**Hand-over after the visit to the robot builder**

They are designing a new arm and need a reducer for one of its joints: a flat strain wave gear set, 80:1, with a hollow input hub, delivered as an open kit. Their joint supplies the housing, motor, input and output bearings, seals and grease. It can also carry hardened axial stops if we ask for them. The set therefore carries torque only, in clean grease. They expect to take 500 sets a year.

What they need:
- 55 N m rated at the output with the input at 2,000 rpm, and 120 N m in an emergency stop.
- Their motor gives 1 N m at the hub for the rated load.
- Backlash below 4 minutes of arc.
- No more than 40 mm long over everything, and under 1 kg.
- A fixed cable guard tube, 18 mm outside, runs through the middle.
- The set goes in and comes out in mesh, with every screw reached from outside.

What it fits:
- Housing: an 85 H6 seat. Six M4 screws on a 75 mm circle, each in a shear sleeve 7.9 mm outside that stands 4 mm proud, and six M3 screws midway between them.
- Output flange: an 85 H6 seat and six M4 screws on a 75 mm circle.
- Motor rotor: six M2.5 screws on a 25 mm circle. Its mounting face must stand at least 4 mm clear of the set's housing face.
- Input bearing on the housing side: a 6806, 30 x 42 x 7 mm.

Their fitters can set both seats and the input true to each other within 0.02 mm by indicator.

We make this in our own gear-cutting shop. Our grinders do only rounds and flats, and we have no gear shaper.

# The design

**Getting 80:1 inside the screws**

The set has to turn 1 N m into 55 N m, survive 120 N m, and stay within 40 mm of length. At 2,000 rpm the output makes 25 rpm. That is 144 W out for about 209 W in, so some 65 W goes into the housing as heat.

The first choice is how to take the output from the flexible member. A cup is the familiar answer, with its rim bent oval and its floor round. It needs length for the oval to fade out. Short cups are sold that would fit in 40 mm, but the shorter the cup, the harder its wall bends. It also has to spread out to the 75 mm screw circle. So I take an open sleeve inside two internally toothed rings. One ring is screwed to the housing, and the other is the output. The price is a second mesh, with its own play and friction.

The sleeve gets 160 teeth and the static ring 162. Each input turn sets the sleeve back two teeth, which is 1/80 of a turn. The dynamic ring has 160 teeth, so it simply turns with the sleeve. The output runs against the input, which the customer's drive has to know.

The shear sleeves settle the tooth size. Their 8 mm counterbores reach in to a radius of 33.5 mm. With module 0.4 the pitch circle is 64 mm and the rings' roots lie at 32.45 mm radius, which leaves 1.05 mm of steel behind them. Module 0.5 would need an 80 mm pitch circle, outside the screws.

Two teeth of difference at module 0.4 ask for a lift of 0.4 mm. On the long axis the sleeve's tips reach 32.35 mm radius against ring tips at 31.85 mm, so they are 0.5 mm deep in mesh. On the short axis they pass 0.3 mm clear.

**A wall that bends 4,000 times a minute**

Each point of the sleeve bends twice per input turn. The wall under the teeth is 0.645 mm. Its radius changes from 30.98 to 30.01 mm at the lobes, so plain bending is 210,000 x 0.32 x (1/30.01 - 1/30.98), about 70 MPa. A 1 mm wall would see about 110 MPa. Torque adds little: 120 N m gives 120,000 / (2π x 30.98² x 0.645), or 31 MPa of shear.

The tooth roots are the real danger, since they add a notch and the tooth load. I thin the teeth by 0.16 mm to make room for 0.25 mm root radii, and the rings' teeth gain that thickness. The sleeve is 42CrMo4 at 45 HRC, a spring temper, and harder than the rings at about 30 HRC that it slides in.

The sleeve also twists between the rings, which would crowd the load toward their gap. Its flanks are therefore relieved in four steps of 0.004 mm about the middle. The full-thickness ends set the backlash.

It is turned round from tube, hobbed on a mandrel and hardened on a plug. Bore and tips are then ground with the flanks as datum, so the wall comes out even whatever the quench did. Tumbling and blackening finish it.

**Carrying the oval**

One 9 mm bearing in the middle would support only 4.25 mm of each 14 mm ring. I buy two flexible ball bearings, 45.2 x 61.3 x 9 mm with C4 play, and put one inside each ring, 12.4 mm apart. A ground C45 spacer, 6 mm wide, keeps the inner races apart. The cages stand back to back, 0.4 mm apart, and keep each other in.

The cam's outline is four tangent arcs whose perimeter equals that of a 45.22 mm circle. The races bend to it without stretching, with 0.02 mm of press. The cam lifts 0.42 mm, because bearing play, sleeve fit and ball give use up the extra 0.02. It measures 46.06 mm over the lobes and 44.38 mm across.

Our grinders cannot follow an oval, so it is fine-milled in one set-up with the bore. The cams are then gauged and sorted in steps of 0.004 mm over the lobes. That sorting is useful, because each set takes the cam that gives it its backlash.

The hub is part of the cam. It has a 20 H7 bore, a 30 mm seat for the 6806 and six M2.5 threads. The emergency stop puts about 2.2 N m on those screws, or 175 N shared by six at 12.5 mm radius. The bearing seat starts 2.45 mm below the housing face, so the customer's bearing carrier has to dip into the set by that much.

**Two rings, two kinds of tooth space**

Both rings are 42CrMo4, turned from tube, drilled and tapped, broached, and ground outside true to their teeth. With no shaper, broaching is the way to cut 1,000 rings a year, and the broaches serve any 80:1 set of this size.

In the static ring a sleeve tooth enters and leaves a new space at each lobe. Its tooth tips are rounded to 0.25 mm so that the teeth still enter cleanly when torque has wound the sleeve up. In the dynamic ring a tooth comes back to the same space each time and swings to and fro in it, so that space is wider: 0.92 mm at the tips against 0.71 mm, before rounding.

Ring width follows from the holes. Below a 4.5 mm counterbore, 8 mm of M4 thread ends 1.5 mm short of the gap in a 14 mm ring. In a 12 mm ring it would not fit. With class 12.9 screws at about 6.7 kN and friction of 0.12, six hold 6 x 6.7 x 0.12 x 37.5, or 180 N m, once the faces are wiped clean of oil. The shear sleeves are a reserve, with 0.1 mm of play so that they don't disturb the centring.

**Fitting it in mesh**

The cam stands hub up. The lower bearing goes on at 100 °C, down to the cam's flange, followed by the spacer and the upper bearing. Once cold, the round sleeve is pushed over both outer races. Its lead-in and the races' corners take the lobes with 0.4 mm a side to spare. The dynamic ring slides on from below. The static ring goes on from above while the cam is turned slowly. Each set is run in, measured and oiled.

In the joint all screws come from outside. The 85 h5 pilots in H6 seats can leave 0.037 mm of run-out, which is too much. Each ring is therefore set by indicator with its screws snug, then tightened. The joint's bearings must hold the rings 0.5 mm apart.

The sleeve creeps along the axis under load, so I take up the offer of hardened stops. Washers flush with the ring faces leave it 0.25 mm at each end. There is no wiring in the set; the cables pass through inside the guard tube. For service the set comes out whole, and the cam's flange leaves a puller a ledge of the lower race at both lobes.

**Against the hand-over note**

- Ratio 80:1: met, reversed.
- 55 N m at 2,000 rpm: to be tested. I estimate the sleeve's roots at 0.85 of their fatigue limit when centred, and 0.95 at 0.025 mm run-out. This is the weakest spot, and I promise no life before an endurance run. Ahead of release, the root stress needs a full sum of bending, notch and tooth load.
- 120 N m: to be tested. The screws hold 180 N m, but I estimate only 0.03 mm to spare where the teeth enter the static ring. The sleeve's wind-up at this torque must be worked out before release.
- 1 N m at the hub: to be tested. 55 / 80 / 0.7 is 0.98 N m, so it depends on reaching 70 % efficiency. The losses in both meshes and the bearings are still to be added up for release.
- Backlash under 4 minutes: to be tested on each matched set. An estimated flank play of 0.026 mm over both meshes at 32 mm radius is just under 3 minutes. Elastic wind-up comes on top, an estimated 5 to 6 minutes at rated torque.
- Length of 40 mm: met, 33.05 mm.
- Mass under 1 kg: met, between 0.8 and 0.9 kg.
- Guard tube: met, 1 mm clear all round.
- Rotor face 4 mm clear: met, 4.55 mm.
- Seats, screws and input bearing: met. The pilots are 85 h5 for H6, the 7.9 mm sleeves enter 8 mm counterbores 4.5 mm deep, the M4 sit on 75 mm with the M3 midway, the M2.5 on 25 mm, and the 6806 gets a 30 k5 seat. The customer has yet to agree to the carrier's 2.45 mm dip.
- Fitted and removed in mesh, screws from outside: met. They enter at the two outer faces and the hub's end, with no head between the rings.
- Run-out of 0.02 mm: to be tested. I estimate that the teeth run free up to 0.025 mm.
- 500 sets a year: not shown. Our machine hours per set have to be worked out.

design.py (build123d, millimetres) builds the pieces and their assembly, and ends with product, the parts list, where each made piece names the folder of its shop programs. Its other words: bodies: what moves as one, the first standing still; joins: how the copies of a body hold; joints: a tree, each at 0 in the pose drawn; flexible: thin and springy; couples: gears, screws, belts and cables; followers: pushed along until they touch; order: each copy with the way it comes from, and how far; show: about six seconds of the product at work; stands: false if it is held, hung or bolted down; mounted: what a wall, door or bench holds; hosted: borne by the machine named in part_of; planet: wheels on a carrier; bends: pressed aside as the other moves; part_of: the larger machine; yearly: how many are made in a year; spec: the ratings, loads, sizes and flows of such a product.

FILE: design.py
"""Flat strain wave gear set, frame size 25, 80:1, with a hollow input hub.

An open kit: the joint that it is built into supplies the housing, the motor, the bearings of
input and output, the seals, the grease, and the two thrust washers between which the flexspline floats.
The static ring is screwed to the housing above it, the dynamic ring to the output flange below it.
All screws come from outside, so the set is mounted, centred and taken out in mesh, as it is shipped.
"""

import math

from build123d import *


# Gearing: at each turn of the cam the flexspline falls back two teeth of the static ring
RATIO = 80
FLEX_TEETH = 2 * RATIO
STATIC_TEETH = FLEX_TEETH + 2
DYNAMIC_TEETH = FLEX_TEETH
MODULE = 0.4
PRESSURE_ANGLE = 20
SHIFT = -0.5
WAVE = 0.4  # the flexspline's lift on the long axis (Y), and its fall on the short one; the teeth run from 0.34 to 0.41
RATED_TORQUE = 55  # N m at the output
INPUT_TORQUE = 1  # N m that this takes, at about 70 % efficiency
MOMENTARY_TORQUE = 120  # N m at the output in an emergency stop
EDGE = 0.3  # chamfers and lead-ins
LEAD_ANGLE = 30  # to the axis, where a round ring is pushed onto an oval

# Rings; their spaces clear a flexspline tooth's path by 0.007 (static) and 0.006 (dynamic) a flank: 2.9 minutes
# of backlash. With the bearings' play, the teeth run free while hub and rings keep within 0.025 of run-out to one another.
# At fitting, each ring is set to that by indicator, with its screws snug, and then tightened.
RING_D = 85  # h5 pilot, for an H6 seat
RING_W = 14
RING_GAP = 0.5  # the loose rings lie on each other; the joint's bearings hold them this far apart
RING_TIP_D = 63.7
RING_ROOT_D = 64.9
# Tooth spaces: width at the tips and at the root before rounding, tip radius, root radius.
STATIC_SPACE = (0.71, 0.31, 0.25, 0.15)  # the round tips let the teeth enter 0.03 clear at the momentary torque
DYNAMIC_SPACE = (0.92, 0.51, 0.1, 0.3)  # wider, as a flexspline tooth swings to and fro in it
DYNAMIC_CHAMFER = 1  # on the mounting face; it tells the dynamic ring from the static one
BOLT_CIRCLE = 75
BOLTS = 6  # M4, class 12.9, with thread locker: on clean faces each ring holds 180 N m
COUNTERBORE_D = 8  # for the housing's shear sleeves round the M4 screws; they have 0.1 of play, and leave the centring free
COUNTERBORE_DEPTH = 4.5
SMALL_ANGLE = 180 / BOLTS

# Tapped holes: diameter, pitch, depth of thread, depth of drill, diameter of countersink
BOLT_THREAD = (4, 0.7, 8, 10.5, 4.6)  # M4 in the dynamic ring, and under the static ring's counterbores
SMALL_THREAD = (3, 0.5, 6, 8, 3.6)  # M3 in the static ring, for six more screws from the housing
HUB_THREAD = (2.5, 0.45, 6, 8, 2.9)  # M2.5 in the hub
DRILL_POINT = 140

# Flexible ball bearings, one in each ring, sizes when round
BEARING_BORE = 45.2
BEARING_D = 61.3
OUTER_W = 9
INNER_W = 6.4
INNER_LAND_D = 48.4
OUTER_LAND_D = 58.1
BALL_D = 5.5
BALLS = 23
BALL_ANGLE = 3
BEARING_PLAY = 0.04  # C4; the press takes half, and the rest lets the flexspline float across the lobes
RACE_CORNER = 0.5  # on the outer race's outside
BALL_CIRCLE = (BEARING_BORE + BEARING_D) / 2
CAGE_T = 2.4
CAGE_BACK = 6  # from the balls' plane; back to back, the cages keep each other in
CAGE_FINGER = 1.4  # past the balls' plane, so that it snaps over them
POCKET_D = 5.7

# Flexspline, with stub teeth: 0.5 deep in the rings on the long axis, 0.3 clear of them on the short one; sizes when round
FLEX_L = 28  # spans both rings
FLEX_PLAY = 0.01  # a snug sliding fit on the outer races
FLEX_BORE = BEARING_D + FLEX_PLAY
FLEX_TIP_D = 63.9
FLEX_ROOT_D = MODULE * (FLEX_TEETH + 2 * SHIFT - 2.5)
FLEX_THINNING = 0.16  # off each tooth: it widens the roots, and the rings' teeth gain as much
FLEX_TIP_R = 0.1
FLEX_ROOT_R = 0.25  # the roots bend twice at each input turn
# Lead relief: the flexspline twists between the rings, so its flanks fall back toward their gap and bear along their length.
# The teeth are drawn as they are at both ends, which set the backlash; the relief is hobbed, and too fine to draw
FLEX_RELIEF = 0.004  # off each flank at each step
FLEX_RELIEF_L = (18, 12, 8, 4)  # the steps' lengths, about the middle
FLEX_HRC = 45  # a spring temper, and well over the rings that it slides in
FLEX_CHAMFER = 0.6  # leads the teeth into the rings
FLEX_LEAD = EDGE  # with the race's corner, the round sleeve's mouth takes the lobes with 0.4 a side to spare

# Cam's oval; cams are sorted over the lobes in steps of 0.004, and each set takes the one that gives it its backlash
CAM_PRESS = 0.02  # the bearings go on at 100 C; cold, each inner race holds about 0.5 kN along the axis
CAM_D = BEARING_BORE + CAM_PRESS  # the circle that has the oval's perimeter
BALL_GIVE = 0.005  # under the spring of outer race and flexspline
CAM_WAVE = WAVE + (BEARING_PLAY - CAM_PRESS + FLEX_PLAY) / 2 + BALL_GIVE
BALL_WAVE = (WAVE + CAM_WAVE) / 2

# Spacer; it slips over the cam's two lobes, and the inner races are pressed up to it
SPACER_W = 6
SPACER_PLAY = 0.14
SPACER_BORE = CAM_D + 2 * CAM_WAVE + SPACER_PLAY
SPACER_D = INNER_LAND_D

# Cam with its hub; heights count from the flange that the lower bearing stops on
CAM_L = 2 * INNER_W + SPACER_W
CAM_LEAD = WAVE  # with the race's own chamfer, it bends a round race to the oval
SHOULDER_D = 35
SHOULDER_TOP = CAM_L + 2.4
HUB_D = 30  # k5; it suits a 6806 bearing of the joint, 30 x 42 x 7
HUB_TOP = SHOULDER_TOP + 7
HUB_BORE = 20  # H7
HUB_CIRCLE = 25
HUB_BOLTS = 6
HUB_ANGLE = 30
RELIEF_W = 1  # run-out for the grinding wheel
RELIEF_D = 29.6
FLANGE_D = 47  # leaves a puller a ledge of the inner race at both lobes
FLANGE_W = 1.5
BOSS_D = 26
BOSS_END = -FLANGE_W - 1.5
RECESS_D = 36  # takes inertia off the input
RECESS_DEPTH = 5

# Heights in the set
STATIC_Z = RING_W + RING_GAP
MIDDLE_Z = RING_W + RING_GAP / 2
CAM_Z = MIDDLE_Z - CAM_L / 2
ROW_Z = (CAM_Z + INNER_W / 2, CAM_Z + CAM_L - INNER_W / 2)


def lead_length(size):
    return size / math.tan(math.radians(LEAD_ANGLE))


def oval_arcs(wave):
    """The oval is four tangent arcs of 90 degrees, so that a circle bends to it without stretching.
    For each arc: its centre, what its radius gains on the circle's, and the angle at which it starts."""
    offset = wave / (1 - math.sqrt(0.5))
    return [(Vector(lobe * offset, 0).rotate(Axis.Z, start + 45), lobe * (wave - offset), start)
            for start, lobe in ((45, 1), (135, -1), (225, 1), (315, -1))]


def oval_outline(diameter, wave):
    """Start, end and radius of the four arcs that this circle is bent to, counter-clockwise."""
    outline = []
    for centre, gain, start in oval_arcs(wave):
        arm = Vector(diameter / 2 + gain, 0)
        outline.append((centre + arm.rotate(Axis.Z, start), centre + arm.rotate(Axis.Z, start + 90), arm.length))
    return outline


def oval_ring(section, wave):
    """A thin ring of this section (radius along X), bent to the oval."""
    with BuildPart() as ring:
        for centre, gain, start in oval_arcs(wave):
            plane = Plane(Pos(centre) * Rot(Z=start) * Pos(gain, 0) * Plane.XZ.location)
            revolve(plane * section.face(), Axis(centre, (0, 0, 1)), 90)
    return ring.part


def ball_places():
    """The balls' centres: evenly spaced by the cage, on the oval track."""
    places = []
    for ball in range(BALLS):
        angle = BALL_ANGLE + 360 * ball / BALLS
        centre, gain, _ = oval_arcs(BALL_WAVE)[int((angle - 45) // 90) % 4]
        offset = centre.rotate(Axis.Z, -angle)
        places.append(Rot(Z=angle) * Pos(offset.X + math.sqrt((BALL_CIRCLE / 2 + gain) ** 2 - offset.Y**2), 0))
    return places


def flex_tooth_places(wave):
    """What takes a flexspline tooth from the X axis to each of its places: evenly spaced along the middle of the wall, and square to it."""
    middle, places = (FLEX_BORE + FLEX_ROOT_D) / 4, []
    for tooth in range(FLEX_TEETH):
        for centre, gain, start in oval_arcs(wave):
            turn = ((360 * tooth / FLEX_TEETH - start - 45 + 180) % 360 - 180) * middle / (middle + gain)
            if abs(turn) <= 45:
                places.append(Pos(centre) * Rot(Z=start + 45 + turn) * Pos(gain, 0))
                break
    return places


def flex_flank(diameter):
    """The point of the involute flank at this diameter, for a flexspline tooth on the X axis."""
    pressure = math.radians(PRESSURE_ANGLE)
    here = math.acos(MODULE * FLEX_TEETH * math.cos(pressure) / diameter)
    thickness = math.pi / 2 + 2 * SHIFT * math.tan(pressure) - FLEX_THINNING / MODULE
    half = thickness / FLEX_TEETH + (math.tan(pressure) - pressure) - (math.tan(here) - here)
    return Vector(diameter / 2, 0).rotate(Axis.Z, math.degrees(half))


def across(point):
    """The point's mirror image in the X axis."""
    return Vector(point.X, -point.Y)


def toothed_outline(flank, teeth, inner_radius, outer_radius, places):
    """A closed outline from one flank, which runs outward beside the X axis: rounded at both ends, mirrored, and repeated at each place."""
    foot, head = flank @ 0, flank @ 1
    with BuildSketch() as half:
        with BuildLine():
            add(flank)
            Polyline(head, (head.X, 0), (0, 0), across(foot).rotate(Axis.Z, 360 / teeth), foot)
        make_face()
        for corner, radius in ((foot, inner_radius), (head, outer_radius)):
            fillet(half.vertices().sort_by_distance(corner)[0], radius)
    side = Wire(half.edges().sort_by_distance(flank @ 0.5)[:3])
    foot, head = sorted((side @ 0, side @ 1), key=lambda end: end.X)
    tooth = [*side.edges(), *side.mirror(Plane.XZ).edges(), Edge.make_line(head, across(head))]
    lands = [Edge.make_line((place * Pos(foot)).position, (following * Pos(across(foot))).position)
             for place, following in zip(places, places[1:] + places[:1])]
    return Face(Wire([place * edge for place in places for edge in tooth] + lands))


def ring_teeth(teeth, space):
    """The room inside a ring's teeth, with a tooth space on the Y axis."""
    tip_width, root_width, tip_radius, root_radius = space
    flank = Edge.make_line(*[(math.sqrt(d**2 - w**2) / 2, w / 2) for d, w in ((RING_TIP_D, tip_width), (RING_ROOT_D, root_width))])
    return toothed_outline(flank, teeth, tip_radius, root_radius, PolarLocations(0, teeth, 90).local_locations)


def tapped_hole(thread):
    """A blind tapped hole that goes down from the origin: countersink, thread, core and drill point."""
    d, pitch, depth, drilled, mouth = thread
    core = (d - pitch) / 2
    point = core / math.tan(math.radians(DRILL_POINT / 2))
    with BuildPart() as hole:
        with BuildSketch(Plane.XZ):
            Polygon((0, 0), (0, -drilled - point), (core, -drilled), (core, -depth), (d / 2, -depth),
                    (d / 2, (d - mouth) / 2), (mouth / 2, 0), align=None)
        revolve(axis=Axis.Z)
    return hole.part


def ring_blank(lower_chamfer):
    """What both rings share: the chamfered ring, before its holes and teeth."""
    with BuildPart() as ring:
        with BuildSketch(Plane.XZ) as section:
            with Locations((RING_TIP_D / 2 - EDGE, 0)):
                Rectangle((RING_D - RING_TIP_D) / 2 + EDGE, RING_W, align=Align.MIN)
            chamfer(section.vertices().group_by(Axis.X)[0], 2 * EDGE)  # half of it stays on the teeth
            chamfer(section.vertices().group_by(Axis.X)[-1].sort_by(Axis.Y)[-1], EDGE)
            chamfer(section.vertices().group_by(Axis.X)[-1].sort_by(Axis.Y)[0], lower_chamfer)
        revolve(axis=Axis.Z)
    return ring.part


def make_static_ring():
    """Its twelve screws come from above, through the housing; no head lies between the rings."""
    blank, teeth = ring_blank(EDGE), ring_teeth(STATIC_TEETH, STATIC_SPACE)
    bolt_hole, small_hole = tapped_hole(BOLT_THREAD), tapped_hole(SMALL_THREAD)
    with BuildPart() as ring:
        add(blank)
        with Locations((0, 0, RING_W)):
            with PolarLocations(BOLT_CIRCLE / 2, BOLTS):
                Hole(COUNTERBORE_D / 2, COUNTERBORE_DEPTH)
            with PolarLocations(BOLT_CIRCLE / 2, BOLTS, SMALL_ANGLE):
                add(small_hole, mode=Mode.SUBTRACT)
        with Locations((0, 0, RING_W - COUNTERBORE_DEPTH)):  # the cores run through, the threads end short of the gap
            with PolarLocations(BOLT_CIRCLE / 2, BOLTS):
                add(bolt_hole, mode=Mode.SUBTRACT)
        extrude(teeth, RING_W, (0, 0, 1), mode=Mode.SUBTRACT)
    return ring.part


def make_dynamic_ring():
    blank, teeth, bolt_hole = ring_blank(DYNAMIC_CHAMFER), ring_teeth(DYNAMIC_TEETH, DYNAMIC_SPACE), tapped_hole(BOLT_THREAD)
    with BuildPart() as ring:
        add(blank)
        with PolarLocations(BOLT_CIRCLE / 2, BOLTS):  # for the output flange
            add(bolt_hole, rotation=(180, 0, 0), mode=Mode.SUBTRACT)
        extrude(teeth, RING_W, (0, 0, 1), mode=Mode.SUBTRACT)
    return ring.part


def make_flexspline(wave=0):
    """A spring, drawn free: the bearings' two lobes stand WAVE into its wall, and push its teeth that far into both rings.
    With wave=WAVE it is as it sits on them: in mesh at both lobes, and clear of the rings between."""
    flank = Edge.make_three_point_arc(*[flex_flank(d) for d in (FLEX_ROOT_D, (FLEX_ROOT_D + FLEX_TIP_D) / 2, FLEX_TIP_D)])
    outline = toothed_outline(flank, FLEX_TEETH, FLEX_ROOT_R, FLEX_TIP_R, flex_tooth_places(wave))
    with BuildSketch() as section:
        bore, tip, lead = FLEX_BORE / 2, FLEX_TIP_D / 2 + EDGE, lead_length(FLEX_LEAD)
        Polygon((bore, lead), (bore + FLEX_LEAD, 0), (tip, 0), (tip, FLEX_L), (bore + FLEX_LEAD, FLEX_L), (bore, FLEX_L - lead), align=None)
        chamfer(section.vertices().group_by(Axis.X)[-1], FLEX_CHAMFER + EDGE)
    blank = oval_ring(section, wave)  # round, where the fitted sleeve is oval
    with BuildPart() as sleeve:
        add(blank)
        extrude(outline, FLEX_L, (0, 0, 1), mode=Mode.INTERSECT)
    return sleeve.part


def make_cam():
    hub_hole = tapped_hole(HUB_THREAD)
    with BuildPart() as cam:
        with BuildSketch():  # the grinder does only rounds and flats: fine-milled with the bore, gauged and sorted
            with BuildLine():
                for start, end, radius in oval_outline(CAM_D, CAM_WAVE):
                    RadiusArc(start, end, -radius)
            make_face()
        extrude(amount=CAM_L)
        top = cam.faces().sort_by(Axis.Z)[-1]
        chamfer(top.edges(), CAM_LEAD, lead_length(CAM_LEAD), reference=top)
        with BuildSketch(Plane.XZ):
            for diameter, low, high in ((BOSS_D, BOSS_END, -FLANGE_W), (FLANGE_D, -FLANGE_W, 0), (SHOULDER_D, 0, SHOULDER_TOP),
                                        (RELIEF_D, SHOULDER_TOP, HUB_TOP), (HUB_D, SHOULDER_TOP + RELIEF_W, HUB_TOP)):
                with Locations((0, low)):
                    Rectangle(diameter / 2, high - low, align=Align.MIN)
        revolve(axis=Axis.Z)
        Hole(HUB_BORE / 2)
        rims = cam.edges().filter_by(GeomType.CIRCLE).group_by(Axis.Z)
        outer_rims = [rims.group(height).sort_by(SortBy.RADIUS)[-1] for height in (-FLANGE_W, SHOULDER_TOP)]
        chamfer(rims[0] + rims[-1] + outer_rims, EDGE)
        with BuildSketch(Plane.XY.offset(-FLANGE_W)):
            Circle(RECESS_D / 2)
            Circle(BOSS_D / 2, mode=Mode.SUBTRACT)
        extrude(amount=RECESS_DEPTH, mode=Mode.SUBTRACT)
        with Locations((0, 0, HUB_TOP)):
            with PolarLocations(HUB_CIRCLE / 2, HUB_BOLTS, HUB_ANGLE):
                add(hub_hole, mode=Mode.SUBTRACT)
    return cam.part


def make_spacer():
    with BuildPart() as spacer:
        with BuildSketch(Plane.XZ) as section:
            with Locations((SPACER_BORE / 2, 0)):
                Rectangle((SPACER_D - SPACER_BORE) / 2, SPACER_W, align=Align.MIN)
            chamfer(section.vertices(), EDGE)
        revolve(axis=Axis.Z)
    return spacer.part


def race(bore, outside, width, corner, wave):
    """A thin race with its ball groove, about the balls' plane, oval as it sits on the cam."""
    with BuildSketch() as section:
        with Locations(((bore + outside) / 4, 0)):
            Rectangle((outside - bore) / 2, width)
        chamfer(section.vertices().group_by(Axis.X)[0], EDGE)
        chamfer(section.vertices().group_by(Axis.X)[-1], corner)
        with Locations((BALL_CIRCLE / 2, 0)):
            Circle(BALL_D / 2 + BEARING_PLAY / 4, mode=Mode.SUBTRACT)
    return oval_ring(section, wave)


def make_inner_race():
    return race(BEARING_BORE, INNER_LAND_D, INNER_W, EDGE, CAM_WAVE)


def make_outer_race():
    return race(OUTER_LAND_D, BEARING_D, OUTER_W, RACE_CORNER, WAVE)


def make_ball():
    with BuildPart() as ball:
        Sphere(BALL_D / 2)
    return ball.part


def make_cage():
    """A round crown, whose radial pockets let the balls follow the oval."""
    with BuildPart() as cage:
        with BuildSketch(Plane.XY.offset(-CAGE_BACK)):
            Circle((BALL_CIRCLE + CAGE_T) / 2)
            Circle((BALL_CIRCLE - CAGE_T) / 2, mode=Mode.SUBTRACT)
        extrude(amount=CAGE_BACK + CAGE_FINGER)
        with PolarLocations(BALL_CIRCLE / 2, BALLS):
            Cylinder(POCKET_D / 2, 2 * CAGE_T, rotation=(0, 90, 0), mode=Mode.SUBTRACT)
    return cage.part


if __name__ == "__main__":
    inner_race, outer_race, ball, cage = make_inner_race(), make_outer_race(), make_ball(), make_cage()
    assembly = Compound(children=[
        Location((0, 0, STATIC_Z)) * make_static_ring(),  # Static ring-1
        Location((0, 0, 0)) * make_dynamic_ring(),  # Dynamic ring-1
        Location((0, 0, MIDDLE_Z - FLEX_L / 2)) * make_flexspline(),  # Flexspline-1
        Location((0, 0, CAM_Z)) * make_cam(),  # Cam-1
        Location((0, 0, MIDDLE_Z - SPACER_W / 2)) * make_spacer(),  # Spacer-1
        *[Location((0, 0, z)) * inner_race for z in ROW_Z],  # Inner race
        *[Location((0, 0, z)) * outer_race for z in ROW_Z],  # Outer race
        *[Location((0, 0, z)) * place * ball for z in ROW_Z for place in ball_places()],  # Ball
        Location((0, 0, ROW_Z[0]), (180, 0, -BALL_ANGLE)) * cage,  # Cage-1
        Location((0, 0, ROW_Z[1]), (0, 0, BALL_ANGLE)) * cage,  # Cage-2
    ])

BRIGHT = "#d8d8d6 bright steel"
BEARING = f"flexible ball bearing {BEARING_BORE} x {BEARING_D} x {OUTER_W}, play C4"
LOWER_ROW, UPPER_ROW = ([f"Ball-{row * BALLS + k + 1}" for k in range(BALLS)] + [f"Cage-{row + 1}"] for row in range(2))
MAIN_AXIS = {"type": "hinge", "at": [0, 0, MIDDLE_Z], "axis": [0, 0, 1]}
FLEX_ON_CAM = -STATIC_TEETH / FLEX_TEETH  # turns of the flexspline against the cam, at each input turn
BALLS_ON_CAM = FLEX_ON_CAM * (BALL_CIRCLE + BALL_D) / (2 * BALL_CIRCLE)  # the same for the rolling balls

product = {
    "name": "Flat strain wave gear set, size 25, 80:1",
    "yearly": 500,
    "pieces": {
        "Static ring": {"folder": "static_ring", "material": "alloy steel 42CrMo4", "finish": BRIGHT},
        "Dynamic ring": {"folder": "dynamic_ring", "material": "alloy steel 42CrMo4", "finish": BRIGHT},
        "Flexspline": {"folder": "flexspline", "material": "alloy steel 42CrMo4", "finish": "blackened steel", "flexible": True},
        "Cam": {"folder": "cam", "material": "alloy steel 42CrMo4", "finish": BRIGHT},
        "Spacer": {"folder": "spacer", "material": "steel C45", "finish": BRIGHT},
        "Inner race": {"bought": BEARING, "material": "bearing steel", "finish": BRIGHT, "grams": 11},
        "Outer race": {"bought": BEARING, "material": "bearing steel", "finish": BRIGHT, "grams": 20},
        "Ball": {"bought": BEARING, "material": "bearing steel", "finish": BRIGHT, "grams": 0.68},
        "Cage": {"bought": BEARING, "material": "PA6-GF30", "finish": "#dcdcd4 plastic", "grams": 2.5},
    },
    "bodies": {
        "static ring": ["Static ring-1"],
        "wave generator": ["Cam-1", "Spacer-1", "Inner race-1", "Inner race-2", "Outer race-1", "Outer race-2"],
        "cages": ["Cage-1", "Cage-2"],
        **{f"ball pair {k + 1}": [LOWER_ROW[k], UPPER_ROW[k]] for k in range(BALLS)},
        "flexspline": ["Flexspline-1"],
        "dynamic ring": ["Dynamic ring-1"],
    },
    "joins": [
        ["Inner race-1", "Cam-1", "press"],
        ["Inner race-2", "Cam-1", "press"],
    ],
    "joints": [
        {"name": "input", "on": "static ring", "moves": "wave generator", **MAIN_AXIS, "hosted": True},
        {"name": "cages", "on": "wave generator", "moves": "cages", **MAIN_AXIS},
        *[{"name": f"ball {k + 1}", "type": "slide", "on": "cages", "moves": f"ball pair {k + 1}", "at": [centre.X, centre.Y, MIDDLE_Z],
           "axis": list(centre.normalized()), "range": [BALL_CIRCLE / 2 + side * CAM_WAVE - centre.length for side in (-1, 1)]}
          for k, centre in enumerate(place.position for place in ball_places())],
        # Along the axis the flexspline floats between the joint's thrust washers; until then its own spring grips the lobes
        {"name": "flexspline", "on": "wave generator", "moves": "flexspline", **MAIN_AXIS},
        {"name": "output", "on": "static ring", "moves": "dynamic ring", **MAIN_AXIS, "hosted": True},
    ],
    "couples": [
        {"follows": "cages", "drive": "input", "ratio": BALLS_ON_CAM, "between": ["Ball-7", "Inner race-1"], "friction": True, "planet": True},
        {"follows": "flexspline", "drive": "input", "ratio": FLEX_ON_CAM, "between": ["Flexspline-1", "Static ring-1"]},
        {"follows": "output", "drive": "input", "ratio": 1 - STATIC_TEETH / DYNAMIC_TEETH, "between": ["Dynamic ring-1", "Flexspline-1"]},
    ],
    "followers": [{"joint": f"ball {k + 1}", "between": [LOWER_ROW[k], "Inner race-1"], "toward": -1} for k in range(BALLS)],
    # The lobes press the flexspline's wall outward as they pass, twice at each input turn
    "bends": [["Flexspline-1", "Outer race-1"], ["Flexspline-1", "Outer race-2"]],
    # Built on a nest that sets the heights of flexspline and rings; in the joint, the thrust washers do
    "order": [
        {"put": ["Cam-1"]},
        {"put": ["Inner race-1", "Outer race-1", *LOWER_ROW], "from": [0, 0, 1], "travel": 40},
        {"put": ["Spacer-1"], "from": [0, 0, 1], "travel": 30},
        {"put": ["Inner race-2", "Outer race-2", *UPPER_ROW], "from": [0, 0, 1], "travel": 30},
        {"put": ["Flexspline-1"], "from": [0, 0, 1], "travel": 40},
        {"put": ["Dynamic ring-1"], "from": [0, 0, -1], "travel": 20},
        {"put": ["Static ring-1"], "from": [0, 0, 1], "travel": 25},
    ],
    "show": [{"move": {"input": angle}, "seconds": seconds, "steady": True}
             for angle, seconds in ((360, 2), (90 * RATIO, 4))],
    "stands": False,
    "mounted": ["Static ring-1"],
    "part_of": "robot joint",
    "spec": {
        "size": [RING_D, RING_D, CAM_Z + HUB_TOP],
        "grams": 800,
        "mates": [["Static ring-1", f"PCD {BOLT_CIRCLE}"], ["Dynamic ring-1", f"PCD {BOLT_CIRCLE}"], ["Cam-1", f"PCD {HUB_CIRCLE}"]],
        "loads": [{"joint": "output", "newton_metres": torque} for torque in (RATED_TORQUE, MOMENTARY_TORQUE)],
        # The set has no motor: "rated" is what the joint's motor must give at the hub
        "work": [{"drive": "input", "by": "motor", "out": "output", "travel": 360 / RATIO, "newtons": 1000 * RATED_TORQUE, "rated": 1000 * INPUT_TORQUE}],
    },
}
